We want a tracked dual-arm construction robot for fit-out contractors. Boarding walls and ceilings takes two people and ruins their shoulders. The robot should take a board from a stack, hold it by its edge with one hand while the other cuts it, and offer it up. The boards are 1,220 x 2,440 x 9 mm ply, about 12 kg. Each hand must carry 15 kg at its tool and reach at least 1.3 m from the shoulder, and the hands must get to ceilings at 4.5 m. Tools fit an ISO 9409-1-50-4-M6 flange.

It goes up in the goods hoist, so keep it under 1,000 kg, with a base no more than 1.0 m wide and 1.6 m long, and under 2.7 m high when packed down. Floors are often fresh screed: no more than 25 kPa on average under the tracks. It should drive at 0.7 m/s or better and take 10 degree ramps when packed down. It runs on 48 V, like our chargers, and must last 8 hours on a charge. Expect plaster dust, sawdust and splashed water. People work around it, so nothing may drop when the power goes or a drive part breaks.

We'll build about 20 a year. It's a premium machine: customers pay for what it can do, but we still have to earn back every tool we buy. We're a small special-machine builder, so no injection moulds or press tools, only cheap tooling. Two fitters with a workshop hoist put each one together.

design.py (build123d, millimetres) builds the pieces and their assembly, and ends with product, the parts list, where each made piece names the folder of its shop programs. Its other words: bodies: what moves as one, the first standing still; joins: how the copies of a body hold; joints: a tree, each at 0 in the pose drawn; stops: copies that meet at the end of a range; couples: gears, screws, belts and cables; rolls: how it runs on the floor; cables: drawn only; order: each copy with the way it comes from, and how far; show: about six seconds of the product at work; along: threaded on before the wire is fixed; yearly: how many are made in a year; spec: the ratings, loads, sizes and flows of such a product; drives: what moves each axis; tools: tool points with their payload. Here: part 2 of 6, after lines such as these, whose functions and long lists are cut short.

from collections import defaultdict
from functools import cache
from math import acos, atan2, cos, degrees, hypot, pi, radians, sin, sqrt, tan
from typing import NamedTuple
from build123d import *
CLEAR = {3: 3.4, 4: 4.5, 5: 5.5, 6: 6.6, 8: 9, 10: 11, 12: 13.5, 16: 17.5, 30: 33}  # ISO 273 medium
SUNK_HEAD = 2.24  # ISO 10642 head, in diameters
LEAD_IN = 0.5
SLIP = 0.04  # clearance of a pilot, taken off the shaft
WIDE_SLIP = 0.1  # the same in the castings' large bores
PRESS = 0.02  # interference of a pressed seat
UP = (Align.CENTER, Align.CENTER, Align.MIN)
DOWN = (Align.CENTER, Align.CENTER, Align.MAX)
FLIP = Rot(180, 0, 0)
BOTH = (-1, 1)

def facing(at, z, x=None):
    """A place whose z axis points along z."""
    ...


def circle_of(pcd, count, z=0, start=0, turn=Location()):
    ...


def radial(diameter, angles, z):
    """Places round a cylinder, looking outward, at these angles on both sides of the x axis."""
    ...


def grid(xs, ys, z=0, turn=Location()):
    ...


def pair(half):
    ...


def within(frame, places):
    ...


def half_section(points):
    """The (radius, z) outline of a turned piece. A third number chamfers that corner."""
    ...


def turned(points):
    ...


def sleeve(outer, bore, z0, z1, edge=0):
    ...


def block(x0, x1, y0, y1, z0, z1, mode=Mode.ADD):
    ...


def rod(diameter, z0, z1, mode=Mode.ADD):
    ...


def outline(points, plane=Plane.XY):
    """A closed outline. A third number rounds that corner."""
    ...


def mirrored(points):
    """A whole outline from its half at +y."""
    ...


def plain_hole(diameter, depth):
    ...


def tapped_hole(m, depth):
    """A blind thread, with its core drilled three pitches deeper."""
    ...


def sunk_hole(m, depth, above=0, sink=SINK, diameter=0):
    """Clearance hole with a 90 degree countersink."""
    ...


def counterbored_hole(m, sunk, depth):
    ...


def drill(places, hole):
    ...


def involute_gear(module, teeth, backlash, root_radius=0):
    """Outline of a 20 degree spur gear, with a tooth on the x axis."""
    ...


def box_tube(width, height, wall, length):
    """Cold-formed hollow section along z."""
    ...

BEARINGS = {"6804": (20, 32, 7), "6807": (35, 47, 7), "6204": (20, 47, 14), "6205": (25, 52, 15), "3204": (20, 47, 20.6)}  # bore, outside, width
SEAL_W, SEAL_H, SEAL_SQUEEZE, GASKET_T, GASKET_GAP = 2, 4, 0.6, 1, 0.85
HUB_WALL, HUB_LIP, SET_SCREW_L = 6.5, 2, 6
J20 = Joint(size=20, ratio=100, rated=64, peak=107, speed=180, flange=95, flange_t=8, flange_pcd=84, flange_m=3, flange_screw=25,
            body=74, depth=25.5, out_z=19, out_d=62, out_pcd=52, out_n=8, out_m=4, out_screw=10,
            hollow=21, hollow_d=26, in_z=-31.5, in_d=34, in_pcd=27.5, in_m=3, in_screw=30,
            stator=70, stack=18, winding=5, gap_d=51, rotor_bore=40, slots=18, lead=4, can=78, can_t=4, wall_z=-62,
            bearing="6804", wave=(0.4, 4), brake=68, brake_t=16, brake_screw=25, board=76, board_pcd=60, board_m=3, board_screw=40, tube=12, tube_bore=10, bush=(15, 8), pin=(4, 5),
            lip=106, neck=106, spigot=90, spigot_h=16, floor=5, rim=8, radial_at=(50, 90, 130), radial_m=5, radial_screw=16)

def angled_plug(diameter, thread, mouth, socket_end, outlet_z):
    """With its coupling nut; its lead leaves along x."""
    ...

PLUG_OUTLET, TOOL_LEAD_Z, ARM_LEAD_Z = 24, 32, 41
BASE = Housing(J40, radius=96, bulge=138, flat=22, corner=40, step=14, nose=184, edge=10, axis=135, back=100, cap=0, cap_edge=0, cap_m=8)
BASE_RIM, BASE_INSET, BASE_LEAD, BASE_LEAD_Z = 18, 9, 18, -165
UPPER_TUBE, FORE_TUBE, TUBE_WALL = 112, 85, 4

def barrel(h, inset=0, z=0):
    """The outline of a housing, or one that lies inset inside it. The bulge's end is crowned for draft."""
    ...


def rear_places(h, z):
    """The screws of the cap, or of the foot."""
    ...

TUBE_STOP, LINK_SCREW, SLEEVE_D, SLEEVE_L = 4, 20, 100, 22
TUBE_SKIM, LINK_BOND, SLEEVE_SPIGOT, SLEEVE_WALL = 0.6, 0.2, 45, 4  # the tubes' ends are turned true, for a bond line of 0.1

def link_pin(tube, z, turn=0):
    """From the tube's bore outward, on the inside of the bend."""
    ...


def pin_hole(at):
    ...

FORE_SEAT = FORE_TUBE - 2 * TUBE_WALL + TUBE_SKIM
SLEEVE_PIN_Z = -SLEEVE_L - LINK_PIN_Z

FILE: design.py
@cache
def make_forearm_sleeve():
    """Ends the forearm with the spigot of a wrist joint. z = 0 is the seam. Its two pin holes give the two ways in which a wrist is clocked."""
    j, seat, low = J20, (FORE_SEAT - LINK_BOND) / 2, -SLEEVE_L - SLEEVE_SPIGOT
    bore, pilot, top = seat - SLEEVE_WALL, (j.spigot - WIDE_SLIP) / 2, j.spigot_h - 0.2
    with BuildPart() as end:
        revolve(half_section([(bore, low), (seat, low, 1), (seat, -SLEEVE_L), (SLEEVE_D / 2, -SLEEVE_L, 1.5), (SLEEVE_D / 2, 0), (pilot, 0), (pilot, top, 1),
                              (j.spigot / 2 - j.rim, top), (j.spigot / 2 - j.rim, 5 - SLEEVE_L), (bore, 5 - SLEEVE_L)]), Axis.Z)
        for turn in (0, -90):
            pin_hole(link_pin(FORE_TUBE, SLEEVE_PIN_Z, turn))
        drill(radial(j.spigot, j.radial_at, j.radial_z), plain_hole(j.radial_m, j.rim + 1))
    return end.part


ARM_FOOT, ARM_FOOT_T, ARM_BOLTS = 210, 15, 176
FOOT_DOWEL, FOOT_DOWELS, DOWEL_SLOT = (8, 24), [Pos(s * 46, s * 94) for s in BOTH], 2
BASE_GROOVE = (14.5, 22.5)  # from the base's outline to both walls of its gasket's groove
SOCKET_BOX_W, SOCKET_BOX_X, SOCKET_BOX_Z, SOCKET_BOX_WALL = 110, 176, (-188, -30), 4
SOCKET_X, SOCKET_Y = -154, 28


def socket_box_places(reach):
    return [facing((-reach, 0, z), (-1, 0, 0)) for z in (BASE_LEAD_Z + 25, SOCKET_BOX_Z[1] - 25)]


def dowel_slot(stock=0):
    """One dowel places the foot; the other sits in a slot that points at it."""
    at = FOOT_DOWELS[1].position
    with BuildSketch() as slot:
        with Locations(at):
            SlotCenterToCenter(DOWEL_SLOT, FOOT_DOWEL[0] - 2 * stock, rotation=degrees(atan2(at.Y, at.X)))
    return slot.sketch.face()


@cache
def make_arm_foot():
    """The base's gasket lies in a groove inside the screws, so that the housing bears on metal."""
    with BuildPart() as foot:
        with BuildSketch():
            RectangleRounded(ARM_FOOT, ARM_FOOT, 12)
            add(barrel(BASE))
        extrude(amount=ARM_FOOT_T)
        drill(grid(pair(ARM_BOLTS / 2), pair(ARM_BOLTS / 2), ARM_FOOT_T), plain_hole(CLEAR[12], ARM_FOOT_T))
        drill([Pos(0, 0, ARM_FOOT_T) * FOOT_DOWELS[0]], plain_hole(FOOT_DOWEL[0], ARM_FOOT_T))
        extrude(dowel_slot(), ARM_FOOT_T, mode=Mode.SUBTRACT)
        drill(rear_places(BASE, 0), sunk_hole(BASE.cap_m, ARM_FOOT_T))
        with BuildSketch(Plane.XY.offset(ARM_FOOT_T)):
            add(barrel(BASE, BASE_GROOVE[0]))
            add(barrel(BASE, BASE_GROOVE[1]), mode=Mode.SUBTRACT)
        extrude(amount=-GASKET_GAP, mode=Mode.SUBTRACT)
    return foot.part


@cache
def make_base_gasket():
    with BuildPart() as gasket:
        extrude(barrel(BASE, BASE_GROOVE[0] + 0.3), GASKET_T)
        extrude(barrel(BASE, BASE_GROOVE[1] - 0.3), GASKET_T, mode=Mode.SUBTRACT)
    return gasket.part


def socket_place(side):
    """In the box's floor, which overhangs the shelf, so that the plug comes from below."""
    return facing((SOCKET_X, -side * SOCKET_Y, SOCKET_BOX_Z[0]), (0, 0, -1), (1, 0, 0))


@cache
def make_socket_box(side):
    """Covers the base's lead and holds its socket."""
    low, high = SOCKET_BOX_Z
    with BuildPart() as box:
        block(-SOCKET_BOX_X, 0, -SOCKET_BOX_W / 2, SOCKET_BOX_W / 2, low, high)
        fillet(box.faces().sort_by(Axis.X)[0].edges(), 6)
        block(SOCKET_BOX_WALL - SOCKET_BOX_X, 0, SOCKET_BOX_WALL - SOCKET_BOX_W / 2, SOCKET_BOX_W / 2 - SOCKET_BOX_WALL, low + SOCKET_BOX_WALL, high - SOCKET_BOX_WALL, Mode.SUBTRACT)
        with Locations(*socket_box_places(SOCKET_BOX_X - 1)):
            Cylinder(8, SOCKET_BOX_X - BASE.radius + 5, align=DOWN)
        rod(2 * BASE.radius, low, high, Mode.SUBTRACT)
        drill(socket_box_places(SOCKET_BOX_X), counterbored_hole(5, SOCKET_BOX_X - BASE.radius - 7, SOCKET_BOX_X - BASE.radius + 1))
        drill([socket_place(side)], plain_hole(22.5, SOCKET_BOX_WALL))
    return box.part


# ================================================================ undercarriage; plates lie in x and z of the robot, with their thickness along their own z
TRACK_W, TRACK_PITCH, TRACK_LINKS, SPROCKET_TEETH, TRACK_Y = 200, 60, 49, 15, 312
BELT_IN, BELT_OUT, AXLE_Z, SPROCKET_X = 137, 155, 171, -548
PITCH_R = SPROCKET_TEETH * TRACK_PITCH / (2 * pi)
WHEEL_BASE = (TRACK_LINKS - SPROCKET_TEETH) * TRACK_PITCH / 2
IDLER_X = SPROCKET_X + WHEEL_BASE
LUG_W, LUG_H, GROOVE_W = 44, 28, 48
BAR_H, BAR_FOOT, BAR_TIP, HORN_FOOT, HORN_TIP, HORN_GAP = 16, 26, 18, 44, 18, 23  # a lug is a drive bar between two horns that guide the sprocket
GROOVE_DEEP = LUG_H + 2
TREAD_L, TREAD_SLANT = 42, 26
THIN_TUBE, THICK_TUBE = 3, 4  # walls of the hollow sections
FRAME_W, SIDE_T, INNER_T, FRAME_REAR, FRAME_FRONT, BEAM_Z = 100, 8, 12, -366, 575, (127, 235)
ROLLER_D, ROLLER_W, ROLLER_X, ROLLER_PITCH, ROLLERS = 110, 96, -300, 163, 4
ROLLER_XS = [ROLLER_X + k * ROLLER_PITCH for k in range(ROLLERS)]
ROLLER_ZS = [AXLE_Z + s * (BELT_IN - ROLLER_D / 2) for s in BOTH]
TAB_W, EAR_W, EAR_D, EAR_T, EAR_TOP = 56, 138, 120, 4, 298
SPINE_H, SPINE_END, BULKHEAD_X, BULKHEAD_T, TENSION_ROD_L, SPANNER_WINDOW = 50, 175, 234, 15, 130, (18, 56)
IDLER_W, FORK_T, FORK_H, FORK_W, BRIDGE_X, BRIDGE_T, GUIDE_H, GUIDE_L = 80, 8, 50, 99, 308, 20, 12, 190
DRIVE_FLANGE, DRIVE_PILOT, DRIVE_PCD, DRIVE_SCREWS, DRIVE_MOTOR_L = 196, 142, 170, 8, 215
DRIVE_GUSSET_Z = 80  # above and below the axle
SPROCKET_T, HUB_D, HUB_H, HUB_PCD, HUB_SCREWS, GEAR_DRUM, HUB_SEAT = 20, 197, 88, 160, 10, 124, 66
CROSS_X, CROSS_W, CROSS_H, CROSS_Z, END_PLATE = 350, 80, 60, 195, (140, 76)
END_BOLTS = grid(pair(56), pair(22))
INNER_FACE = TRACK_Y - FRAME_W / 2 - INNER_T


def along_track(run):
    """A place on the belt, run mm along its cords from under the sprocket; z points outward from the wheels' line of centres."""
    half = WHEEL_BASE + pi * PITCH_R
    turn, run = divmod(run % (2 * half), half)
    lower = Pos(min(run, WHEEL_BASE), 0, 0) * Rot(0, 180 - degrees(max(run - WHEEL_BASE, 0) / PITCH_R), 0)
    return Pos(WHEEL_BASE, 0, 0) * Rot(0, 180, 0) * lower if turn else lower


def stadium(radius):
    with BuildSketch(Plane.XZ) as shape:
        with Locations((WHEEL_BASE / 2, 0)):
            SlotCenterToCenter(WHEEL_BASE, 2 * radius)
    return shape.sketch


@cache
def make_track():
    half = TRACK_W / 2
    tooth = lambda height, foot, tip: outline([(-tip / 2, BELT_IN - height), (tip / 2, BELT_IN - height), (foot / 2, BELT_IN + 2), (-foot / 2, BELT_IN + 2)], Plane.XZ)
    with BuildPart() as lug:
        extrude(tooth(LUG_H, HORN_FOOT, HORN_TIP), LUG_W / 2, both=True)
        block(-HORN_FOOT, HORN_FOOT, *pair(HORN_GAP / 2), 0, BELT_OUT, Mode.SUBTRACT)
        extrude(tooth(BAR_H, BAR_FOOT, BAR_TIP), HORN_GAP / 2, both=True)
    with BuildPart() as tread:
        for side in BOTH:
            shape = [(-TREAD_L / 2, half), (TREAD_L / 2, half), (TREAD_L / 2 - 6, 0.6 * half), (TREAD_L / 2 - TREAD_SLANT, 6), (-TREAD_SLANT - 10, 6), (-TREAD_L / 2, 0.6 * half)]
            extrude(outline([(x + TREAD_SLANT / 3, side * y) for x, y in shape], Plane.XY.offset(BELT_OUT - 6)), AXLE_Z - BELT_OUT + 6)
    with BuildPart() as track:
        extrude(stadium(BELT_OUT), half, both=True)
        for side, bar in zip(BOTH, tread.part.solids().sort_by(Axis.Y)):
            with Locations(*[along_track((k + side / 4) * TRACK_PITCH) for k in range(TRACK_LINKS)]):
                add(bar)
        extrude(stadium(AXLE_Z), TRACK_W, both=True, mode=Mode.INTERSECT)
        extrude(stadium(BELT_IN), half, both=True, mode=Mode.SUBTRACT)
        with Locations(*[along_track(k * TRACK_PITCH) for k in range(TRACK_LINKS)]):
            add(lug.part)
    return track.part


def side_outline(front_top):
    low, high = BEAM_Z
    points = [(FRAME_REAR, low)]
    for x in ROLLER_XS:
        tip = ROLLER_ZS[0] - TAB_W / 2
        points += [(x - TAB_W / 2, low, 4), (x - TAB_W / 2, tip, 24), (x + TAB_W / 2, tip, 24), (x + TAB_W / 2, low, 4)]
    points += [(FRAME_FRONT, low, 4), (FRAME_FRONT, front_top, 4)]
    for x in ROLLER_XS[::-1]:
        points += [(x + EAR_W / 2, high, 4), (x + EAR_W / 2, EAR_TOP + 4, 4), (max(x - EAR_W / 2, FRAME_REAR), EAR_TOP + 4, 4), (x - EAR_W / 2, high, 4)]
    return outline(points[:-1])


def axle_places(z):
    return grid(ROLLER_XS, ROLLER_ZS, z)


@cache
def make_outer_side_plate():
    with BuildPart() as plate:
        extrude(side_outline(BEAM_Z[1]), SIDE_T)
        drill(axle_places(SIDE_T), plain_hole(CLEAR[10], SIDE_T))
    return plate.part


@cache
def make_inner_side_plate():
    """Carries the travel drive, and bolts to the chassis."""
    with BuildPart() as plate:
        with BuildSketch():
            add(side_outline(BEAM_Z[1]))
            with Locations((SPROCKET_X, AXLE_Z)):
                Circle(DRIVE_FLANGE / 2 + 12)
                Rectangle(ROLLER_X - SPROCKET_X, DRIVE_FLANGE - 16, align=(Align.MIN, Align.CENTER))
                Circle(DRIVE_PILOT / 2 + 0.25, mode=Mode.SUBTRACT)
            with Locations((BULKHEAD_X + BULKHEAD_T / 2, AXLE_Z)):  # to the two nuts that tension the track
                with GridLocations(BULKHEAD_T + SPANNER_WINDOW[0] + 2, 0, 2, 1):
                    RectangleRounded(*SPANNER_WINDOW, 5, mode=Mode.SUBTRACT)
        extrude(amount=INNER_T)
        drill(axle_places(INNER_T) + within(Pos(SPROCKET_X, AXLE_Z), circle_of(DRIVE_PCD, DRIVE_SCREWS, INNER_T, 22.5)), plain_hole(CLEAR[10], INNER_T))
        drill([Pos(s * CROSS_X, CROSS_Z, INNER_T) * at for s in BOTH for at in END_BOLTS], plain_hole(10, INNER_T))
    return plate.part


@cache
def make_roller_ear():
    with BuildPart() as ear:
        with BuildSketch():
            with Locations((0, 6)):
                Circle(EAR_D / 2)
            with Locations((0, EAR_TOP - ROLLER_ZS[1])):
                Rectangle(EAR_D, EAR_D, align=(Align.CENTER, Align.MIN), mode=Mode.SUBTRACT)
            Circle(CLEAR[10] / 2, mode=Mode.SUBTRACT)
        extrude(amount=EAR_T)
    return ear.part


def flat_plate(length, width, thickness, holes=(), diameter=0, corner=0):
    with BuildPart() as plate:
        with BuildSketch():
            RectangleRounded(length, width, corner) if corner else Rectangle(length, width)
        extrude(amount=thickness)
        if holes:
            drill(within(Pos(0, 0, thickness), holes), plain_hole(diameter, thickness))
    return plate.part


@cache
def make_frame_spine():
    with BuildPart() as spine:
        add(box_tube(FRAME_W, SPINE_H, THIN_TUBE, SPINE_END - FRAME_REAR - SIDE_T))
        bolt = END_BOLTS[2].position  # room for the tip of a chassis bolt
        drill([facing((s * FRAME_W / 2, CROSS_Z + bolt.Y - AXLE_Z, bolt.X - CROSS_X - FRAME_REAR - SIDE_T), (s, 0, 0)) for s in BOTH], plain_hole(14, THIN_TUBE))
    return spine.part


@cache
def make_frame_end():
    return flat_plate(FRAME_W, 170, SIDE_T, [Location()], 8)


@cache
def make_drive_gusset():
    """Stiffens the inner plate's tongue, on which the track pulls, from the frame's end; it steps back round the sprocket."""
    with BuildPart() as gusset:
        extrude(outline([(0, 0), (0, 80), (-62, 32), (-112, 10), (-112, 0)]), SIDE_T)
    return gusset.part


@cache
def make_bulkhead():
    return flat_plate(FRAME_W, 70, BULKHEAD_T, [Location()], CLEAR[16])


@cache
def make_fork_guide():
    return flat_plate(GUIDE_L, GUIDE_H, FORK_T)


@cache
def make_fork_arm():
    with BuildPart() as arm:
        back = BRIDGE_X - IDLER_X
        extrude(outline([(back, -FORK_H / 2), (30, -FORK_H / 2, 6), (30, FORK_H / 2, 6), (back, FORK_H / 2)]), FORK_T)
        drill([Pos(0, 0, FORK_T)], sunk_hole(10, FORK_T))
    return arm.part


@cache
def make_fork_bridge():
    return flat_plate(FORK_W - 2 * FORK_T, FORK_H - 10, BRIDGE_T, [Location()], 16)


@cache
def make_threaded_rod():
    return turned([(0, 0), (8, 0, 1.5), (8, -TENSION_ROD_L, 1.5), (0, -TENSION_ROD_L)])


def grooved_rim(radius, width):
    """The rim of a wheel that straddles the track's lugs, from -z to +z."""
    root = radius - GROOVE_DEEP
    return [(radius, -width / 2, 2), (radius, -GROOVE_W / 2), (root, -GROOVE_W / 2), (root, GROOVE_W / 2), (radius, GROOVE_W / 2), (radius, width / 2, 2)]


def bearing_seats(number, length):
    """A bore with a bearing at each end, from +z to -z."""
    _, outside, width = BEARINGS[number]
    seat = (outside - PRESS) / 2
    upper = [(seat, length / 2, LEAD_IN), (seat, length / 2 - width), (outside / 2 - 3, length / 2 - width)]
    return [*upper, *[(r, -z, *edge) for r, z, *edge in upper[::-1]]]


@cache
def make_roller():
    return turned([*grooved_rim(ROLLER_D / 2, ROLLER_W), *bearing_seats("6204", ROLLER_W)])


IDLER_DISH, IDLER_HUB = 244, 64


@cache
def make_idler():
    dish = IDLER_DISH / 2
    return turned([*grooved_rim(BELT_IN, IDLER_W), (dish, IDLER_W / 2), (dish, IDLER_HUB / 2), *bearing_seats("6205", IDLER_HUB), (dish, -IDLER_HUB / 2), (dish, -IDLER_W / 2)])


def wheel_axle(number, hub, length):
    bore, _, width = BEARINGS[number]
    journal, shoulder = (bore + PRESS / 2) / 2, hub / 2 - width
    upper = [(bore / 2 + 2.5, shoulder), (journal, shoulder), (journal, length / 2, LEAD_IN), (0, length / 2)]
    with BuildPart() as axle:
        revolve(half_section([*upper, *[(r, -z, *edge) for r, z, *edge in upper[::-1]]]), Axis.Z)
        drill([Pos(0, 0, length / 2), Pos(0, 0, -length / 2) * FLIP], tapped_hole(10, 21))
    return axle.part


@cache
def make_roller_axle():
    return wheel_axle("6204", ROLLER_W, FRAME_W)


@cache
def make_idler_axle():
    return wheel_axle("6205", IDLER_HUB, FORK_W - 2 * FORK_T)


@cache
def make_support_washer():
    return sleeve(28, BEARINGS["6204"][0] + 0.1, 0, (FRAME_W - ROLLER_W) / 2)


@cache
def make_idler_spacer():
    return sleeve(32, BEARINGS["6205"][0] + 0.2, 0, (FORK_W - IDLER_HUB) / 2 - FORK_T, LEAD_IN)


@cache
def make_sprocket():
    """The track lies on its teeth, and the drive bars in its pockets."""
    pocket = outline(mirrored([(BELT_IN - BAR_H - 2, BAR_TIP / 2 + 1.5), (BELT_IN, BAR_FOOT / 2 + 7)]))
    with BuildPart() as sprocket:
        with BuildSketch() as wheel:
            Circle(BELT_IN)
            with PolarLocations(0, SPROCKET_TEETH):
                add(pocket, mode=Mode.SUBTRACT)
            fillet(wheel.vertices(), 4)
        extrude(amount=SPROCKET_T)
        rod(GEAR_DRUM + 0.5, 0, SPROCKET_T, Mode.SUBTRACT)
        drill(circle_of(HUB_PCD, HUB_SCREWS, SPROCKET_T), plain_hole(CLEAR[10], SPROCKET_T))
    return sprocket.part


@cache
def make_hub_cap():
    with BuildPart() as cap:
        revolve(half_section([(GEAR_DRUM / 2 + 4, 0, 1), (HUB_D / 2, 0), (HUB_D / 2, HUB_H, 2), (0, HUB_H), (0, HUB_H - 6), (GEAR_DRUM / 2 + 4, HUB_H - 6)]), Axis.Z)
        drill(circle_of(HUB_PCD, HUB_SCREWS, HUB_H), counterbored_hole(10, HUB_H - HUB_SEAT, HUB_H))
    return cap.part


DRIVE_FACE = (FRAME_W - SPROCKET_T) / 2  # from the inner plate to the sprocket


@cache
def make_travel_motor():
    """z points outward from the inner side plate."""
    with BuildPart() as case:
        revolve(half_section([(0, -DRIVE_MOTOR_L), (55, -DRIVE_MOTOR_L, 6), (55, 40 - DRIVE_MOTOR_L), (66, 40 - DRIVE_MOTOR_L, 2), (66, -20), (DRIVE_PILOT / 2, -20, 1), (DRIVE_PILOT / 2, 0),
                              (DRIVE_FLANGE / 2, 0), (DRIVE_FLANGE / 2, 18, 1), (50, 18), (50, 90), (0, 90)]), Axis.Z)
        drill(circle_of(DRIVE_PCD, DRIVE_SCREWS, 0, 22.5, FLIP), plain_hole(10, 15))
    return case.part


@cache
def make_travel_hub():
    with BuildPart() as hub:
        revolve(half_section([(50.05, 18.1), (DRIVE_FLANGE / 2 - 4, 18.1), (DRIVE_FLANGE / 2 - 4, DRIVE_FACE), (GEAR_DRUM / 2, DRIVE_FACE), (GEAR_DRUM / 2, 135, 3), (0, 135), (0, 90.1), (50.05, 90.1)]), Axis.Z)
        drill(circle_of(HUB_PCD, HUB_SCREWS, DRIVE_FACE), plain_hole(10, 17))
    return hub.part


# ================================================================ chassis and cabinet
POST, POST_Y, POST_CAP_T, RAIL_W, RAIL_H, RAIL_T, RAIL_X = 60, 175, 15, 40, 60, 5, (-690, 380)
FLOOR_Z, FLOOR_T, FLOOR_REAR = 420, 10, -709
BOX_X, BOX_Y, BOX_TOP, TOWER_REAR, TOWER_TOP, SKIN = 398, 405, 812, -665, 1422, 2
FLOOR_TOP, POST_FOOT, RAIL_HEEL, RAIL_GAUGE, RAIL_PITCH = FLOOR_Z + FLOOR_T, CROSS_Z + CROSS_H / 2, POST_Y - POST / 2, 22, 270
RAIL_SCREWS = grid([sum(RAIL_X) / 2 + (k - 1.5) * RAIL_PITCH for k in range(4)], pair(RAIL_HEEL - RAIL_GAUGE))
DECK_T, DECK_CORNER, RIM_W = 15, 30, 15
DECK_TOP = BOX_TOP + DECK_T
HATCH_W, HATCH_H, HATCH_Z, HATCH_T, HATCH_FRAME_T, HATCH_GAP, HATCH_LAP = 680, 270, 615, 3, 4, 1.5, 22
FAN, FAN_T, FAN_PITCH, FAN_BORE, FAN_X, FAN_Z = 120, 25, 105, 116, 139, 655
WINDOW_Y, WINDOW_Z = (60, 286), (479, 751)
LOUVRE_X, LOUVRE_Z, LOUVRE_W, LOUVRE_PITCH, LOUVRE_SLOT, LOUVRES = -535, 1178, 122, 10, 4, 10
REAR_WALL_X, REAR_WALL_T, DOOR_W, DOOR_DEPTH, DOOR_T, DOOR_Z, LOWER_DOOR_Z = -647, 3, 802, 46.5, 1.5, (667, 1408), (472, 617)
DOOR_SCREW_Y, DOOR_SCREW_IN = 384, 25
FOOT_L, FOOT_W, FOOT_T, FOOT_XS = 160, 25, 3, (-525, -230, 230)
BATTERY, BATTERY_LUG_T, BATTERY_PLACES = (560, 325, 200), 6, grid([0], pair(168), FLOOR_TOP)  # each passes through its hatch
BATTERY_BOLTS, BATTERY_POLES, BATTERY_SOCKET_Y, BATTERY_SOCKET_H = grid(pair(300), pair(110)), (-240, -200, -160), 60, 14  # plus, minus, data
BACKPLATE, BACKPLATE_Z, BACKPLATE_OFF = (716, 540, 6), 1110, 12
BACKPLATE_SCREWS = grid(pair(338), (-130, -10, 110, 230))
STOP_PLACES, STOP_HOLE = grid(pair(280), [290]), 22.5
LIDAR_Z, LIDAR_SCREWS = 520, grid(pair(20), pair(20))
TRUNK_HOLE, FLOOR_LEAD, FLOOR_LEADS = 120, 40, grid([SPROCKET_X], pair(66))


@cache
def make_cross_tube():
    return box_tube(CROSS_W, CROSS_H, THICK_TUBE, 2 * (INNER_FACE - SIDE_T))


@cache
def make_end_plate():
    with BuildPart() as plate:
        add(flat_plate(*END_PLATE, SIDE_T, END_BOLTS, CLEAR[10], 4))
        rod(20, 0, SIDE_T, Mode.SUBTRACT)  # vent
    return plate.part


@cache
def make_post():
    return box_tube(POST, POST, THIN_TUBE, BOX_TOP - POST_CAP_T - POST_FOOT)


@cache
def make_post_cap():
    return flat_plate(POST - 2, POST - 2, POST_CAP_T, [Location()], 12, 4)


def rolled_angle(a, b, thickness):
    return outline([(0, 0), (a, 0), (a, thickness), (thickness, thickness), (thickness, b), (0, b)])


@cache
def make_floor_rail():
    """From its heel: x inward, y down, z along the robot."""
    with BuildPart() as rail:
        extrude(rolled_angle(RAIL_W, RAIL_H, RAIL_T), (RAIL_X[1] - RAIL_X[0]) / 2, both=True)
        drill([facing((RAIL_GAUGE, RAIL_T, at.position.X - sum(RAIL_X) / 2), (0, 1, 0)) for at in RAIL_SCREWS[::2]], plain_hole(CLEAR[8], RAIL_T))
    return rail.part


def foot_screws(z):
    return [Pos(x + d, s * (BOX_Y - SKIN - 17), z) for x in FOOT_XS for d in pair(60) for s in BOTH]


@cache
def make_floor():
    inside = BOX_Y - SKIN - 0.5
    with BuildPart() as floor:
        extrude(outline(mirrored([(BOX_X - SKIN - 0.5, inside), (-BOX_X - 0.5, inside), (-BOX_X - 0.5, BOX_Y + 2), (FLOOR_REAR, BOX_Y + 2, 3)])), FLOOR_T)
        with Locations(*grid(pair(CROSS_X), pair(POST_Y))):
            Box(POST + 4, POST + 4, FLOOR_T, align=UP, mode=Mode.SUBTRACT)
        drill(within(Pos(0, 0, FLOOR_T), RAIL_SCREWS), sunk_hole(8, FLOOR_T))
        drill(foot_screws(FLOOR_T), plain_hole(8, FLOOR_T))
        drill([Pos(0, 0, -FLOOR_Z) * pack * at for pack in BATTERY_PLACES for at in BATTERY_BOLTS], plain_hole(10, FLOOR_T))
        drill(within(Pos(0, 0, FLOOR_T), FLOOR_LEADS), plain_hole(FLOOR_LEAD, FLOOR_T))
    return floor.part


@cache
def make_side_wall():
    notch = [(TOWER_REAR, DOOR_Z[0]), (REAR_WALL_X, DOOR_Z[0] - 10), (REAR_WALL_X, LOWER_DOOR_Z[1] + 10), (TOWER_REAR, LOWER_DOOR_Z[1])]
    with BuildPart() as wall:
        with BuildSketch():
            add(outline([(TOWER_REAR, FLOOR_TOP), (-BOX_X, FLOOR_TOP), (-BOX_X, FLOOR_Z), (BOX_X, FLOOR_Z), (BOX_X, BOX_TOP), (-BOX_X, BOX_TOP), (-BOX_X, TOWER_TOP, 2 * SKIN), (TOWER_REAR, TOWER_TOP), *notch]))
            with Locations((0, HATCH_Z)):
                RectangleRounded(HATCH_W, HATCH_H, 3, mode=Mode.SUBTRACT)
            with Locations((LOUVRE_X, LOUVRE_Z)):
                with GridLocations(0, LOUVRE_PITCH, 1, LOUVRES):
                    SlotOverall(LOUVRE_W, LOUVRE_SLOT, mode=Mode.SUBTRACT)
        extrude(amount=SKIN)
    return wall.part


def angle_section(a, b, thickness, radius):
    """Legs a along x and b along y, with the heel at the origin."""
    return outline([(0, 0, radius + thickness), (a, 0), (a, thickness), (thickness, thickness, radius), (thickness, b), (0, b)])


@cache
def make_front_wall():
    """x runs down from the top edge, y back into the cabinet, z across."""
    with BuildPart() as wall:
        extrude(angle_section(BOX_TOP - FLOOR_Z, RIM_W, SKIN, SKIN), BOX_Y - SKIN, both=True)
        for s in BOTH:
            block(BOX_TOP - WINDOW_Z[1], BOX_TOP - WINDOW_Z[0], 0, SKIN, s * WINDOW_Y[0], s * WINDOW_Y[1], Mode.SUBTRACT)
        lidar = facing((BOX_TOP - LIDAR_Z, 0, 0), (0, -1, 0), (1, 0, 0))
        drill(within(lidar, LIDAR_SCREWS), plain_hole(CLEAR[4], SKIN))
        drill([lidar], plain_hole(16, SKIN))
    return wall.part


HOOD_FOOT = BOX_TOP - 12


@cache
def make_tower_hood():
    """Front and roof: x runs down from the top edge, y back, z across."""
    with BuildPart() as hood:
        extrude(angle_section(TOWER_TOP - HOOD_FOOT, -BOX_X - TOWER_REAR, SKIN, SKIN), BOX_Y - SKIN, both=True)
        drill([facing((TOWER_TOP - BACKPLATE_Z - at.position.Y, 0, at.position.X), (0, -1, 0)) for at in BACKPLATE_SCREWS], plain_hole(CLEAR[5], SKIN))
    return hood.part


def door_screws(zs):
    """About the door's middle."""
    half = (zs[1] - zs[0]) / 2 - DOOR_SCREW_IN
    return grid(pair(DOOR_SCREW_Y), (-half, 0, half) if half > 200 else pair(half))


@cache
def make_rear_wall():
    with BuildPart() as wall:
        block(SKIN - BOX_Y, BOX_Y - SKIN, FLOOR_TOP, TOWER_TOP - SKIN, 0, REAR_WALL_T)
        for zs in (DOOR_Z, LOWER_DOOR_Z):
            with BuildSketch():
                with Locations((0, sum(zs) / 2)):
                    RectangleRounded(2 * DOOR_SCREW_Y - 30, zs[1] - zs[0] - 24, 10)
            extrude(amount=REAR_WALL_T, mode=Mode.SUBTRACT)
            drill(within(Pos(0, sum(zs) / 2, REAR_WALL_T), door_screws(zs)), plain_hole(CLEAR[6], REAR_WALL_T))
    return wall.part


DOOR_RELIEF = 2 * DOOR_T + 1
ISOLATOR_AT, INLET_AT, INLET_HOLE = Pos(-200, 0), Pos(100, 0), 40


def door(zs, holes):
    """A pan with open corners: its face lies on z = 0, its flanges rise."""
    width, height = DOOR_W, zs[1] - zs[0]
    with BuildPart() as pan:
        for turn, across, along in ((0, width, height), (90, height, width)):
            half = across / 2
            section = [(-half, 0, 2 * DOOR_T), (half, 0, 2 * DOOR_T), (half, DOOR_DEPTH), (half - DOOR_T, DOOR_DEPTH), (half - DOOR_T, DOOR_T, DOOR_T),
                       (DOOR_T - half, DOOR_T, DOOR_T), (DOOR_T - half, DOOR_DEPTH), (-half, DOOR_DEPTH)]
            extrude(outline(section, Plane.XZ.rotated((0, 0, turn))), along / 2 - DOOR_RELIEF, both=True)
        drill(within(FLIP, door_screws(zs)), plain_hole(CLEAR[6], DOOR_T))
        for at, diameter in holes:
            drill([at * FLIP], plain_hole(diameter, DOOR_T))
    return pan.part


@cache
def make_upper_door():
    return door(DOOR_Z, [(at, STOP_HOLE) for at in STOP_PLACES])


@cache
def make_lower_door():
    return door(LOWER_DOOR_Z, [(ISOLATOR_AT, STOP_HOLE), (INLET_AT, INLET_HOLE)])


@cache
def make_door_post():
    """Hexagon standoff M6, male and female."""
    with BuildPart() as post:
        with BuildSketch():
            RegularPolygon(5, 6, major_radius=False)
        extrude(amount=DOOR_DEPTH - DOOR_T)
        rod(6, -8, 0)
        drill([Pos(0, 0, DOOR_DEPTH - DOOR_T)], plain_hole(6, 14))
    return post.part


@cache
def make_cabinet_foot():
    with BuildPart() as foot:
        extrude(rolled_angle(FOOT_W, FOOT_W, FOOT_T), FOOT_L / 2, both=True)
        drill([facing((17, FOOT_T, z), (0, 1, 0)) for z in pair(60)], plain_hole(CLEAR[8], FOOT_T))
    return foot.part


HATCH_SCREWS = grid((-HATCH_W / 2 + 12, 0, HATCH_W / 2 - 12), pair(HATCH_H / 2 - 12))
FAN_PLACES = grid(pair(FAN_X), [FAN_Z - HATCH_Z])
FAN_SCREWS = grid(pair(FAN_PITCH / 2), pair(FAN_PITCH / 2))


@cache
def make_hatch_frame():
    with BuildPart() as frame:
        add(flat_plate(HATCH_W + 2 * HATCH_LAP, HATCH_H + 2 * HATCH_LAP, HATCH_FRAME_T, HATCH_SCREWS, 4, 5))
        with BuildSketch():
            RectangleRounded(HATCH_W - 2 * HATCH_LAP, HATCH_H - 2 * HATCH_LAP, 5)
        extrude(amount=HATCH_FRAME_T, mode=Mode.SUBTRACT)
    return frame.part


@cache
def make_side_hatch():
    with BuildPart() as hatch:
        add(flat_plate(HATCH_W - 2 * HATCH_GAP, HATCH_H - 2 * HATCH_GAP, HATCH_T, FAN_PLACES, FAN_BORE, 2))
        drill(within(Pos(0, 0, HATCH_T), HATCH_SCREWS + [fan * at for fan in FAN_PLACES for at in FAN_SCREWS]), sunk_hole(4, HATCH_T))
    return hatch.part


@cache
def make_fan_frame():
    """Its struts lie at z = 0, the rest below."""
    with BuildPart() as frame:
        with BuildSketch():
            RectangleRounded(FAN, FAN, 6)
            Circle(FAN_BORE / 2 - 0.2, mode=Mode.SUBTRACT)
        extrude(amount=-FAN_T)
        rod(42, -3, 0)
        with Locations(*circle_of(FAN_BORE / 2 + 16, 4, 0, 20, Rot(0, 0, 15))):
            Box(FAN_BORE / 2 - 15, 3.4, 3, align=DOWN)
        rod(8, -FAN_T + 3, -3)
        drill(FAN_SCREWS, plain_hole(4.3, FAN_T))
    return frame.part


@cache
def make_fan_wheel():
    with BuildPart() as wheel:
        add(turned([(0, 1 - FAN_T), (21, 1 - FAN_T, 2), (21, -3.5), (4.03, -3.5), (4.03, 2.9 - FAN_T), (0, 2.9 - FAN_T)]))
        with Locations(*circle_of(FAN_BORE / 2 + 12, 7, -FAN_T / 2 - 1.5, 0, Rot(35, 0, 0))):
            Box(38, 24, 1.2)
    return wheel.part


@cache
def make_battery():
    length, width, height = BATTERY
    with BuildPart() as pack:
        Box(length, width, height, align=UP)
        fillet(pack.edges().filter_by(Axis.Z), 12)
        block(-length / 2 - 35, length / 2 + 35, -width / 2 + 20, width / 2 - 20, 0, BATTERY_LUG_T)
        block(-length / 2 - 4, length / 2 + 4, -width / 2 - 4, width / 2 + 4, height - 24, height - 20)  # lid's flange
        with Locations(*grid(BATTERY_POLES, pair(BATTERY_SOCKET_Y), height)):
            Cylinder(14, BATTERY_SOCKET_H, align=UP)
        drill(within(Pos(0, 0, BATTERY_LUG_T), BATTERY_BOLTS), plain_hole(CLEAR[10], BATTERY_LUG_T))
    return pack.part


class Unit(NamedTuple):
    """A bought case on the backplate, with a lug above and below, and sockets on its front."""

    width: float
    height: float
    depth: float
    fins: int
    sockets: int
    places: tuple


UNITS = {"Computer": Unit(190, 120, 70, 12, 4, ((-225, 170),)), "Arm controller": Unit(120, 120, 60, 0, 5, ((-40, 170), (100, 170))), "Network switch": Unit(100, 120, 40, 0, 8, ((240, 170),)),
         "Servo drive": Unit(60, 140, 110, 4, 6, ((-295, 0), (-225, 0), (-155, 0), (-85, 0))), "Brake chopper": Unit(60, 140, 90, 4, 1, ((-10, 0),)),
         "Safety controller": Unit(90, 110, 100, 0, 16, ((80, 0),)), "Converter 24 V": Unit(70, 130, 50, 5, 6, ((180, 0),)), "Converter 12 V": Unit(70, 110, 40, 5, 3, ((270, 0),)),
         "Main fuse": Unit(45, 100, 40, 0, 2, ((-270, -175),)), "Control fuse": Unit(30, 80, 40, 0, 2, ((-226, -175),)), "Contactor": Unit(70, 80, 75, 0, 5, ((-170, -175), (-42, -175))),
         "Precharge module": Unit(50, 90, 35, 3, 3, ((25, -175),)), "Busbar block": Unit(180, 70, 40, 0, 11, ((175, -175),)), "Trunk terminal": Unit(44, 100, 40, 0, 7, ((305, -175),)),
         "Tilt sensor": Unit(40, 60, 30, 0, 1, ((-106, -175),))}
UNIT_LUG_T, SOCKET_H, SOCKET_PITCH = 2, 8, 21


def unit_sockets(unit):
    row = min(unit.sockets, int(unit.width // SOCKET_PITCH))
    return [Pos((k % row - (row - 1) / 2) * SOCKET_PITCH, (k // row + 0.6) * SOCKET_PITCH - unit.height / 2, unit.depth + SOCKET_H) for k in range(unit.sockets)]


def unit_screws(unit):
    return grid([0], pair(unit.height / 2 + 8), UNIT_LUG_T)

@cache
def make_unit(unit):
    with BuildPart() as case:
        Box(unit.width, unit.height, unit.depth, align=UP)
        chamfer(case.edges().filter_by(Axis.Z), 2)
        Box(min(unit.width - 6, 40), unit.height + 32, UNIT_LUG_T, align=UP)
        if unit.fins:
            with Locations((0, unit.height / 4, unit.depth)):
                with GridLocations((unit.width - 10) / unit.fins, 0, unit.fins, 1):
                    Box(5, unit.height / 2, 12, align=DOWN, mode=Mode.SUBTRACT)
        with Locations(*unit_sockets(unit)):
            Box(SOCKET_PITCH - 2, SOCKET_PITCH - 2, SOCKET_H, align=DOWN)
        drill(unit_screws(unit), plain_hole(CLEAR[5], UNIT_LUG_T))
    return case.part


@cache
def make_backplate():
    screws = [Pos(*xy) * at * Pos(0, 0, -UNIT_LUG_T) for unit in UNITS.values() for xy in unit.places for at in unit_screws(unit)]
    return flat_plate(*BACKPLATE, screws + BACKPLATE_SCREWS, 5, 5)


@cache
def make_backplate_spacer():
    return sleeve(10, 5.3, 0, BACKPLATE_OFF)


def panel_device(head, head_h, barrel_d, behind, bar=0):
    """Held in a round hole of the door by its nut: z = 0 is the door's face, z points outward."""
    with BuildPart() as device:
        revolve(half_section([(0, -behind), (barrel_d / 2 - 2, -behind), (barrel_d / 2 - 2, -12), (barrel_d / 2, -12), (barrel_d / 2, 0), (barrel_d / 2 + 4, 0), (barrel_d / 2 + 4, 11), (barrel_d / 2 - 2, 11),
                              (barrel_d / 2 - 2, 18), (head / 2, 18), (head / 2, 18 + head_h, head_h / 3), (0, 18 + head_h)]), Axis.Z)
        if bar:
            block(-bar / 2, bar / 2, -6, 6, 18, 36 + head_h)
    return device.part


@cache
def make_stop_button():
    return panel_device(40, 19, 22, 47)


@cache
def make_isolator():
    return panel_device(30, 6, 22, 60, 56)


@cache
def make_charge_inlet():
    return panel_device(46, 6, 39.5, 50)


ARM_SOCKET_M, ARM_SOCKET_OUT, ARM_SOCKET_IN = 20, 24, 16


@cache
def make_arm_socket():
    return panel_device(ARM_SOCKET_M, 6, 22, ARM_SOCKET_IN)


@cache
def make_arm_plug():
    return angled_plug(28, ARM_SOCKET_M, 12, ARM_SOCKET_OUT, ARM_LEAD_Z)


@cache
def make_panel_nut(thread):
    return sleeve(thread + 9, thread, 0, 6, 0.5)


@cache
def make_lidar():
    """x points down, z forward from the wall."""
    with BuildPart() as lidar:
        block(-30, 30, -30, 30, 0, 62)
        fillet(lidar.edges().filter_by(Axis.X), 5)
        with Locations(facing((-30, 0, 34), (-1, 0, 0))):
            add(turned([(0, 0), (27, 0), (24, 32, 4), (0, 32)]))
        drill([at * FLIP for at in LIDAR_SCREWS], plain_hole(4, 9))
    return lidar.part


# ================================================================ turntable
DISC_D, DISC_T, DISC_TOP = 750, 20, 968
DISC_Z = DISC_TOP - DISC_T
SLEW_MODULE, RING_TEETH, PINION_TEETH, GEAR_W, BACKLASH = 4, 90, 20, 40, 0.15
PINION_X = SLEW_MODULE * (RING_TEETH + PINION_TEETH) / 2
RING_Z, RING_H, RACE_D, RING_BORE, OUTER_PCD, INNER_PCD, RING_SCREWS = 890, 50, 290, 210, 322, 245, 16
RING_SPIGOT, RING_SPIGOT_H = 220, 5  # centres the inner ring in the disc, and so sets the gears' centres
SEAT_D, SEAT_T, PEDESTAL_D = 380, 6, 346  # the pinion's teeth clear the pedestal by 3
GUARD_R, GUARD_LOBE, GUARD_T, GUARD_H, GUARD_FLANGE_T, GUARD_LIP = 190, 70, 2, 88, 3, 16
GUARD_SCREWS = [Rot(0, 0, a) * Pos(GUARD_R + 9, 0) for a in (35, 90, 155, 205, 270, 325)]
GEARBOX, GEARBOX_H, GEARBOX_PILOT, GEARBOX_SCREWS, SLEW_SHAFT, SLEW_KEY = 160, 107, 90, grid(pair(46), pair(46)), 32, (10, 8, 36)
SLEW_MOTOR, SLEW_MOTOR_H, SLEW_TERMINALS = 150, 278, (70, 15, 44)
LIFTING_BOLTS = grid(pair(180), pair(180))
COLUMN_X, FOOT_X, FOOT_Y, FOOT_PLATE_T = -271, (-366, -76), 125, 12
FOOT_BOLTS = grid((-343, -228, -113), pair(108))
DISC_BORE, LIFTING_BOLT_L = 200, 100
BELT_HOLE, BELT_COVER, BELT_COVER_SCREWS = 124, (168, 124, 10), grid(pair(20), pair(73))  # the lift's pulley and belt come out downward
SCREW_BRAKE, SCREW_BRAKE_T, SCREW_BRAKE_BORE, SCREW_BRAKE_SCREWS = 100, 28, 30, circle_of(88, 3, 0, 30)
LEAD_HOLE, BRAKE_LEAD = 16, Pos(-290, 142)


def ring_places(pcd, z, turn=Location()):
    return circle_of(pcd, RING_SCREWS, z, 180 / RING_SCREWS, turn)


@cache
def make_deck():
    with BuildPart() as deck:
        add(flat_plate(2 * BOX_X - 2, 2 * BOX_Y, DECK_T, ring_places(OUTER_PCD, 0), CLEAR[12], DECK_CORNER))
        drill(grid(pair(CROSS_X), pair(POST_Y), DECK_T), sunk_hole(12, DECK_T))
        rod(TRUNK_HOLE, 0, DECK_T, Mode.SUBTRACT)
    return deck.part


def bolted_ring(diameter, height):
    with BuildPart() as ring:
        add(sleeve(diameter, RACE_D, 0, height))
        drill(ring_places(OUTER_PCD, height), plain_hole(CLEAR[12], height))
    return ring.part


@cache
def make_pedestal_seat():
    return bolted_ring(SEAT_D, SEAT_T)


@cache
def make_pedestal():
    return bolted_ring(PEDESTAL_D, RING_Z - DECK_TOP - SEAT_T)


@cache
def make_slew_outer_ring():
    with BuildPart() as ring:
        extrude(involute_gear(SLEW_MODULE, RING_TEETH, BACKLASH), GEAR_W)
        rod(SLEW_MODULE * (RING_TEETH - 4), GEAR_W, RING_H)
        add(turned([(0, 0), (RACE_D / 2, 0), (RACE_D / 2, 21), (RACE_D / 2 + 8, 29), (RACE_D / 2, 37), (RACE_D / 2, RING_H), (0, RING_H)]), mode=Mode.SUBTRACT)
        drill(ring_places(OUTER_PCD, 0, FLIP), plain_hole(12, 28))
    return ring.part


@cache
def make_slew_inner_ring():
    """With its row of balls."""
    top, race, spigot = DISC_Z - RING_Z, RACE_D / 2 - 0.05, (RING_SPIGOT - 2 * SLIP) / 2
    with BuildPart() as ring:
        add(turned([(RING_BORE / 2, top - RING_H), (race, top - RING_H), (race, 21), (race + 8, 29), (race, 37), (race, top), (spigot, top),
                    (spigot, top + RING_SPIGOT_H, LEAD_IN), (RING_BORE / 2, top + RING_SPIGOT_H)]))
        drill(ring_places(INNER_PCD, top), plain_hole(12, 28))
    return ring.part


@cache
def make_disc():
    with BuildPart() as disc:
        rod(DISC_D, 0, DISC_T)
        drill(ring_places(INNER_PCD, DISC_T), counterbored_hole(12, 12.5, DISC_T))
        drill([Pos(PINION_X, 0) * at * FLIP for at in GEARBOX_SCREWS], counterbored_hole(10, 10.5, DISC_T))
        drill([at * FLIP for at in GUARD_SCREWS], tapped_hole(5, 10))
        rod(RING_SPIGOT, 0, RING_SPIGOT_H + 0.5, Mode.SUBTRACT)
        for places, diameter in ((LIFTING_BOLTS, CLEAR[30]), (FOOT_BOLTS, 10), ([Pos(PINION_X, 0)], GEARBOX_PILOT), ([Location()], DISC_BORE), ([BRAKE_LEAD], LEAD_HOLE)):
            drill(within(Pos(0, 0, DISC_T), places), plain_hole(diameter, DISC_T))
        with BuildSketch():
            with Locations((COLUMN_X, 0)):
                SlotOverall(BELT_COVER[0] + 4, BELT_COVER[1] + 4, rotation=90)
        extrude(amount=DISC_T, mode=Mode.SUBTRACT)
    return disc.part


@cache
def make_belt_cover():
    """Closes the column's foot from below, and carries the screw's brake."""
    length, width, thickness = BELT_COVER
    with BuildPart() as cover:
        with BuildSketch():
            SlotOverall(length, width, rotation=90)
        extrude(amount=thickness)
        for places, diameter in ((BELT_COVER_SCREWS, CLEAR[6]), (SCREW_BRAKE_SCREWS, 5), ([Location()], SCREW_BRAKE_BORE)):
            drill(within(Pos(0, 0, thickness), places), plain_hole(diameter, thickness))
    return cover.part


@cache
def make_guard_flange():
    with BuildPart() as flange:
        with BuildSketch():
            for grow, mode in ((GUARD_LIP, Mode.ADD), (-6, Mode.SUBTRACT)):
                Circle(GUARD_R + grow, mode=mode)
                with Locations((PINION_X, 0)):
                    Circle(GUARD_LOBE + grow, mode=mode)
        extrude(amount=GUARD_FLANGE_T)
        drill(within(Pos(0, 0, GUARD_FLANGE_T), GUARD_SCREWS), plain_hole(CLEAR[5], GUARD_FLANGE_T))
    return flange.part


GUARD_MEET = (GUARD_R**2 - GUARD_LOBE**2 + PINION_X**2) / (2 * PINION_X)  # the x at which skirt and lobe meet
SKIRT_ANGLE = 2 * (180 - degrees(acos(GUARD_MEET / GUARD_R)))
LOBE_ANGLE = 2 * degrees(acos((GUARD_MEET - PINION_X) / GUARD_LOBE))


def rolled_band(radius, angle):
    with BuildPart() as band:
        revolve(half_section([(radius - GUARD_T, 0), (radius, 0), (radius, GUARD_H), (radius - GUARD_T, GUARD_H)]), Axis.Z, angle)
    return band.part


@cache
def make_gear_guard():
    return rolled_band(GUARD_R, SKIRT_ANGLE)


@cache
def make_pinion_guard():
    return rolled_band(GUARD_LOBE, LOBE_ANGLE)


@cache
def make_slew_gearbox():
    with BuildPart() as case:
        Box(GEARBOX, GEARBOX, GEARBOX_H, align=UP)
        chamfer(case.edges().filter_by(Axis.Z), 4)
        add(turned([(0, 0), (0, -12), ((GEARBOX_PILOT - SLIP) / 2, -12, LEAD_IN), ((GEARBOX_PILOT - SLIP) / 2, 0)]))
        rod(40.1, -12, 60, Mode.SUBTRACT)
        drill([at * FLIP for at in GEARBOX_SCREWS], plain_hole(10, 20))
    return case.part


def servo_case(side, z0, z1, notch):
    """A square servo motor with relieved corners above its flange."""
    block(-side / 2, side / 2, -side / 2, side / 2, z0, z1)
    with Locations(*grid(pair(side / 2), pair(side / 2), z0 + 10)):
        Box(2 * notch, 2 * notch, z1 - z0, align=UP, mode=Mode.SUBTRACT)


@cache
def make_slew_motor():
    top = GEARBOX_H + SLEW_MOTOR_H
    with BuildPart() as motor:
        servo_case(SLEW_MOTOR, GEARBOX_H, top - 60, 12)
        with BuildSketch(Plane.XY.offset(top - 60)) as cover:
            Rectangle(SLEW_MOTOR - 4, SLEW_MOTOR - 4)
            chamfer(cover.vertices(), 30)
        extrude(amount=60)
        with Locations((15, SLEW_MOTOR / 2 - 2, top - 56)):
            Box(*SLEW_TERMINALS, align=(Align.CENTER, Align.MIN, Align.MIN))
        with Locations(*grid(pair(SLEW_MOTOR / 2 - 16.5), pair(SLEW_MOTOR / 2 - 4.5), top - 60)):  # tie screws of the brake's cover
            Cylinder(3.5, 8, align=UP)
    return motor.part


@cache
def make_slew_shaft():
    """With its key."""
    width, height, length = SLEW_KEY
    end, journal = RING_Z - DISC_TOP + 0.5, (SLEW_SHAFT - SLIP) / 2
    with BuildPart() as shaft:
        add(turned([(0, end), (journal, end, 1), (journal, end + GEAR_W - 0.5), (20, end + GEAR_W - 0.5), (20, 59.9), (0, 59.9)]))
        block(0, SLEW_SHAFT / 2 + height / 2 - 1, *pair((width - SLIP) / 2), end + 2, end + 2 + length)
        drill([Pos(0, 0, end) * FLIP], plain_hole(12, 28))
    return shaft.part


KEYWAY_TO = SLEW_SHAFT / 2 + 3.3


@cache
def make_slew_pinion():
    with BuildPart() as pinion:
        extrude(involute_gear(SLEW_MODULE, PINION_TEETH, BACKLASH, SLEW_MODULE / 2), GEAR_W)
        mouth = SLEW_SHAFT / 2 + LEAD_IN
        add(turned([(0, 0), (mouth, 0), (SLEW_SHAFT / 2, LEAD_IN), (SLEW_SHAFT / 2, GEAR_W - LEAD_IN), (mouth, GEAR_W), (0, GEAR_W)]), mode=Mode.SUBTRACT)
        block(0, KEYWAY_TO, -SLEW_KEY[0] / 2, SLEW_KEY[0] / 2, 0, GEAR_W, Mode.SUBTRACT)
    return pinion.part


@cache
def make_end_washer():
    return sleeve(44, CLEAR[12], 0, 4)


# ================================================================ lift column; z is the robot's, x and y are taken from the column's axis
class Stage(NamedTuple):
    side: float
    bottom: float
    top: float
    chamfer: float
    web: float  # leg of the corner inside, round the screw port
    port: float  # from the axis, both ways
    m: int


DRIVE_BOX_TOP, DRIVE_BOX_FRONT, BELT_ROOM = 1032, 191, 28
FOOT_TOP = DISC_TOP + FOOT_PLATE_T
HEAD_Z, HEAD_PAD_T, STAGE_RISE, NUT_PLATE_T, STAGE_WALL = 2200, 10, 70, 15, 5
STAGE_FOOT = DRIVE_BOX_TOP + 40
# At worst each M10 at the foot takes 10 kN of its 25 kN preload.
STAGES = [Stage(180, DRIVE_BOX_TOP, 2006, 5, 18, 81.5, 10), Stage(160, STAGE_FOOT, 2108, 10, 17, 70.5, 6), Stage(140, STAGE_FOOT + STAGE_RISE, 2188, 10, 17, 60.5, 6),
          Stage(120, STAGE_FOOT + 2 * STAGE_RISE, HEAD_Z - HEAD_PAD_T, 10, 24, 49, 10)]
PORT_DEPTH, COLUMN_SPIGOT, COLUMN_SPIGOT_PLAY = 29, 3, 0.2
STROKE, OVERRUN = 2000, 0.5
STAGE_STROKE = STROKE / 3
GROOVE_AT, GROOVE, GROOVE_DEPTH = 10, 4, 1
SHOE_H, SHOE_T, SHIM_T, SHOE_PITCH, SHOE_SINK, SHOE_PLAY = 50, 4, 0.9, 60, 1.5, 1
SLEEVE_NUT_D, SLEEVE_NUT_L, SLEEVE_NUT_HOLE = 7, 4.5, 7.2
SCREW_LEAD, SCREW_DS, NUT_L, NUT_FLANGE_T = 4, (22, 34, 46), 42, 10
SPLINE_L, STOP_COLLAR, STOP_COLLAR_H = 90, 2, 10
BELT_PITCH, BELT_W, BELT_TEETH, PULLEY_TEETH, PULLEY_H, BELT_CENTRES = 5, 15, 110, (72, 24), 21, 150.1
PULLEY_Z = FOOT_TOP + 4
SCREW_BRAKE_Z = DISC_TOP - BELT_COVER[2] - SCREW_BRAKE_T
SCREW_END = SCREW_BRAKE_Z + 1
LIFT_MOTOR, LIFT_MOTOR_H, LIFT_FLANGE_T, LIFT_PILOT, LIFT_SHAFT, LIFT_SHAFT_L = 80, 155, 10, 70, 19, 35
LIFT_MOTOR_Z, TENSION_PLAY = PULLEY_Z + LIFT_SHAFT_L, 1  # the motor slides in its holes to tension the belt
LIFT_MOTOR_SCREWS = within(Pos(BELT_CENTRES, 0), circle_of(90, 4, 0, 45))
DRIVE_BOX_SCREWS = grid((-45, 48, 172), pair(78))
THRUST_Z = DRIVE_BOX_TOP - BEARINGS["3204"][2]
PULLEY_SEAT, PULLEY_HUB, PULLEY_WASHER = 16, 26, (26, 4)
SET_SCREW_PLACE = facing((-LIFT_SHAFT / 2 - SET_SCREW_L, 0, PULLEY_H / 2), (-1, 0, 0))
KEYS = {PULLEY_SEAT: (5, 2.3), LIFT_SHAFT: (6, 2.8)}  # DIN 6885: width, and depth in the hub
SLOW_ZONE = 10  # inductive switches see the second stage's foot this far before both ends of its stroke
LIMIT_PLACES = [facing((-STAGES[0].side / 2, 0, STAGE_FOOT - NUT_PLATE_T + rise), (-1, 0, 0), (0, 1, 0)) for rise in (SLOW_ZONE, STAGE_STROKE - SLOW_ZONE)]
LIMIT_NOSE, LIMIT_RECESS, LIMIT_W, LIMIT_H, LIMIT_SCREWS, LUG_T = 18, 0.6, 24, 14, grid(pair(19), [0]), 5.5
# The carriage's cables rise on the column's far side, and hang from there in a round energy chain
TRUNKS, CLEAT_BITE, CLEAT_SCREWS = ((11, 13), (-3, 13), (-14, 7)), 0.6, grid(pair(27), [0])  # right arm, left arm, camera head: place in the cleat, diameter
CLEAT_PLACES = [facing((28, STAGES[0].side / 2, z), (0, 1, 0), (1, 0, 0)) for z in (1200, 1580, 1960)]
CHAIN_D, CHAIN_R, CHAIN_X, CHAIN_Y, CHAIN_ENDS, CHAIN_CLAMP, CHAIN_CLAMP_H, CHAIN_LUG_T = 43, 100, -58, 133, (2100, 1100), 50, 30, 8
CHAIN_TURN = 35  # the loop hangs at a slant, clear of the tower and of the left arm's plug
CHAIN_LOOP = Pos(CHAIN_X, CHAIN_Y) * Rot(0, 0, CHAIN_TURN) * Pos(CHAIN_R, 0)  # midway between its strands
CHAIN_FAR = (CHAIN_LOOP * Pos(CHAIN_R, 0)).position
TROUGH_T, TROUGH_X, TROUGH_W, TROUGH_LEGS, TROUGH_Z = 3, -87, 72, (72, 25), (1090, CHAIN_ENDS[0] + CHAIN_CLAMP_H)
TROUGH_SCREWS = [facing((-29, STAGES[0].side / 2, z), (0, 1, 0)) for z in (1150, 1550, 1950)]
CHAIN_FLAT = CHAIN_Y - STAGES[0].side / 2 - TROUGH_T  # from the chain's middle to the face that its clamp is screwed on
CHAIN_SCREWS = [facing((33, CHAIN_LUG_T - CHAIN_FLAT, CHAIN_CLAMP_H / 2 + z), (0, 1, 0)) for z in pair(8)]
FIXED_CLAMP, MOVING_CLAMP = Pos(CHAIN_X, CHAIN_Y, CHAIN_ENDS[0]), Pos(CHAIN_FAR.X, CHAIN_FAR.Y, CHAIN_ENDS[1] + CHAIN_CLAMP_H) * FLIP


def port_places(stage, z, turn=Location()):
    return grid(pair(stage.port), pair(stage.port), z, turn)


def stage_outline(stage):
    half, points = stage.side / 2, []
    for k in range(4):
        flank = [(half, stage.chamfer - half)]
        for y in pair(GROOVE_AT):
            flank += [(half, y - GROOVE / 2), (half - GROOVE_DEPTH, y - GROOVE / 2 + 1), (half - GROOVE_DEPTH, y + GROOVE / 2 - 1), (half, y + GROOVE / 2)]
        points += [tuple(Vector(p).rotate(Axis.Z, 90 * k))[:2] for p in [*flank, (half, half - stage.chamfer)]]
    return points


def stage_hollow(stage, inset=0):
    half = stage.side / 2 - STAGE_WALL - inset
    return [tuple(Vector(half, s * (half - stage.web)).rotate(Axis.Z, 90 * k))[:2] for k in range(4) for s in BOTH]


def shoe_frames(half, z):
    """On the four faces, looking outward, x level."""
    return [Rot(0, 0, 90 * k) * facing((half, 0, z), (1, 0, 0), (0, 1, 0)) for k in range(4)]


SHOE_SCREWS = grid(pair(SHOE_PITCH / 2), [0])


def upper_shoe_z(stage):
    return stage.top - 4 - SHOE_H / 2


def lower_shoe_frames(k):
    return shoe_frames(STAGES[k].side / 2, STAGES[k].bottom + 4 + SHOE_H / 2)


@cache
def make_stage(k):
    stage = STAGES[k]
    with BuildPart() as tube:
        extrude(outline(stage_outline(stage), Plane.XY.offset(stage.bottom)), stage.top - stage.bottom)
        extrude(outline(stage_hollow(stage), Plane.XY.offset(stage.bottom)), stage.top - stage.bottom, mode=Mode.SUBTRACT)
        drill(port_places(stage, stage.bottom, FLIP), tapped_hole(stage.m, PORT_DEPTH if stage.m == 10 else 22))
        if k < 3:
            drill([f * at for f in shoe_frames(stage.side / 2, upper_shoe_z(stage)) for at in SHOE_SCREWS], sunk_hole(5, STAGE_WALL, diameter=SLEEVE_NUT_HOLE))
        else:
            drill(port_places(stage, stage.top), tapped_hole(stage.m, PORT_DEPTH))
        if k:
            drill([f * at for f in lower_shoe_frames(k) for at in SHOE_SCREWS], plain_hole(5, STAGE_WALL))
        else:
            fittings = [f * at for frames, screws in ((CLEAT_PLACES, CLEAT_SCREWS), (LIMIT_PLACES, LIMIT_SCREWS)) for f in frames for at in screws]
            drill(fittings + TROUGH_SCREWS, plain_hole(5, STAGE_WALL))
            drill(LIMIT_PLACES, plain_hole(LIMIT_NOSE + 0.5, STAGE_WALL))
    return tube.part


@cache
def make_limit_switch():
    with BuildPart() as switch:
        add(flat_plate(50, LIMIT_W, LUG_T, LIMIT_SCREWS, CLEAR[5], 3))
        Box(LIMIT_W, LIMIT_W, LIMIT_H, align=UP)
        rod(LIMIT_NOSE, LIMIT_RECESS - STAGE_WALL, 0)
    return switch.part


@cache
def make_cable_cleat():
    """A saddle that presses the three cables against the column."""
    with BuildPart() as cleat:
        block(-34, 34, -12, 12, 0, LUG_T)
        block(-21, 21, -12, 12, 0, 15)
        with BuildSketch(Plane.XZ):
            for x, d in TRUNKS:
                with Locations((x, 0)):
                    SlotOverall(2 * (d - CLEAT_BITE), d, rotation=90)
        extrude(amount=12, both=True, mode=Mode.SUBTRACT)
        drill(within(Pos(0, 0, LUG_T), CLEAT_SCREWS), plain_hole(CLEAR[5], LUG_T))
    return cleat.part


@cache
def make_chain_trough():
    """Guides the chain's fixed strand, and carries its clamp."""
    x, y, t, (long, short) = TROUGH_X, STAGES[0].side / 2, TROUGH_T, TROUGH_LEGS
    far = y + TROUGH_W
    with BuildPart() as trough:
        with BuildSketch(Plane.XY.offset(TROUGH_Z[0])):
            with Locations((x + long, y + TROUGH_W / 2)):
                RectangleRounded(2 * long, TROUGH_W, 2 * t)
                RectangleRounded(2 * (long - t), TROUGH_W - 2 * t, t, mode=Mode.SUBTRACT)
        extrude(amount=TROUGH_Z[1] - TROUGH_Z[0])
        block(x + long, x + 2 * long, y, far, *TROUGH_Z, Mode.SUBTRACT)
        block(x + short, x + long, y + t, far, *TROUGH_Z, Mode.SUBTRACT)
        drill([at * FLIP for at in TROUGH_SCREWS], plain_hole(CLEAR[5], t))
        drill(within(FIXED_CLAMP, CHAIN_SCREWS), plain_hole(CLEAR[4], CHAIN_LUG_T + t))
    return trough.part


@cache
def make_chain_clamp():
    with BuildPart() as clamp:
        block(-10, 42, -CHAIN_FLAT, CHAIN_LUG_T - CHAIN_FLAT, 0, CHAIN_CLAMP_H)
        block(-10, 10, -CHAIN_FLAT, 0, 0, CHAIN_CLAMP_H)
        rod(CHAIN_CLAMP, 0, CHAIN_CLAMP_H)
        rod(CHAIN_D, 0, CHAIN_CLAMP_H, Mode.SUBTRACT)
        drill(CHAIN_SCREWS, plain_hole(CLEAR[4], CHAIN_LUG_T))
    return clamp.part


def shoe_width(k):
    """The whole flat of the stage outside, so that the load goes into its corners."""
    return 2 * (abs(stage_hollow(STAGES[k - 1])[0][1]) - SHOE_PLAY)


@cache
def make_shoe(k):
    """Runs greased, between stage k and the next one outside it."""
    with BuildPart() as pad:
        add(flat_plate(shoe_width(k), SHOE_H, SHOE_T, corner=4))
        drill(within(Pos(0, 0, SHOE_T), SHOE_SCREWS), sunk_hole(5, SHOE_T, sink=SHOE_SINK, diameter=SLEEVE_NUT_HOLE))
    return pad.part


@cache
def make_shim(k):
    """Picked from 0.6 to 1.2 thick to suit the profiles, so that each shoe has 0.1 of play."""
    return flat_plate(shoe_width(k), SHOE_H, SHIM_T, SHOE_SCREWS, SLEEVE_NUT_HOLE, 4)


@cache
def make_sleeve_nut():
    rim = SUNK_HEAD * 5 / 2
    return turned([(2.5, 0), (2.5, -SLEEVE_NUT_L), (SLEEVE_NUT_D / 2, -SLEEVE_NUT_L), (SLEEVE_NUT_D / 2, SLEEVE_NUT_D / 2 - rim), (rim, 0)])


def nut_d(k):
    return SCREW_DS[k - 1] + 22


def nut_pcd(k):
    """Each circle clears the flange below it."""
    return 36 + 21 * k


def nut_screws(k, z, turn=Location()):
    return circle_of(nut_pcd(k), 4, z, 0, turn)[1:]


@cache
def make_nut_plate(k):
    """Closes the foot of a moving stage and carries its ball nut."""
    stage = STAGES[k]
    with BuildPart() as plate:
        Box(stage.side - 1, stage.side - 1, NUT_PLATE_T, align=UP)
        chamfer(plate.edges().filter_by(Axis.Z), stage.chamfer - 1)
        rod(nut_d(k) + 0.3, 0, NUT_PLATE_T, Mode.SUBTRACT)
        block(0, stage.side, -nut_d(k) / 2 - 0.15, nut_d(k) / 2 + 0.15, 0, NUT_PLATE_T, Mode.SUBTRACT)
        drill(port_places(stage, NUT_PLATE_T), plain_hole(CLEAR[stage.m], NUT_PLATE_T))
        drill(nut_screws(k, NUT_PLATE_T), plain_hole(6, NUT_PLATE_T))
    return plate.part


def nut_z(k):
    return STAGES[k].bottom - NUT_PLATE_T - NUT_FLANGE_T


@cache
def make_ball_nut(k):
    """The first two carry the thrust bearing of the next screw."""
    low = nut_z(k)
    with BuildPart() as nut:
        add(turned([(SCREW_DS[k - 1] / 2 + 0.03, low), (nut_pcd(k) / 2 + 6.5, low), (nut_pcd(k) / 2 + 6.5, low + NUT_FLANGE_T), (nut_d(k) / 2, low + NUT_FLANGE_T),
                    (nut_d(k) / 2, low + NUT_L, 1), (SCREW_DS[k - 1] / 2 + 0.03, low + NUT_L)]))
        drill(nut_screws(k, low, FLIP), plain_hole(CLEAR[6], NUT_FLANGE_T))
    return nut.part
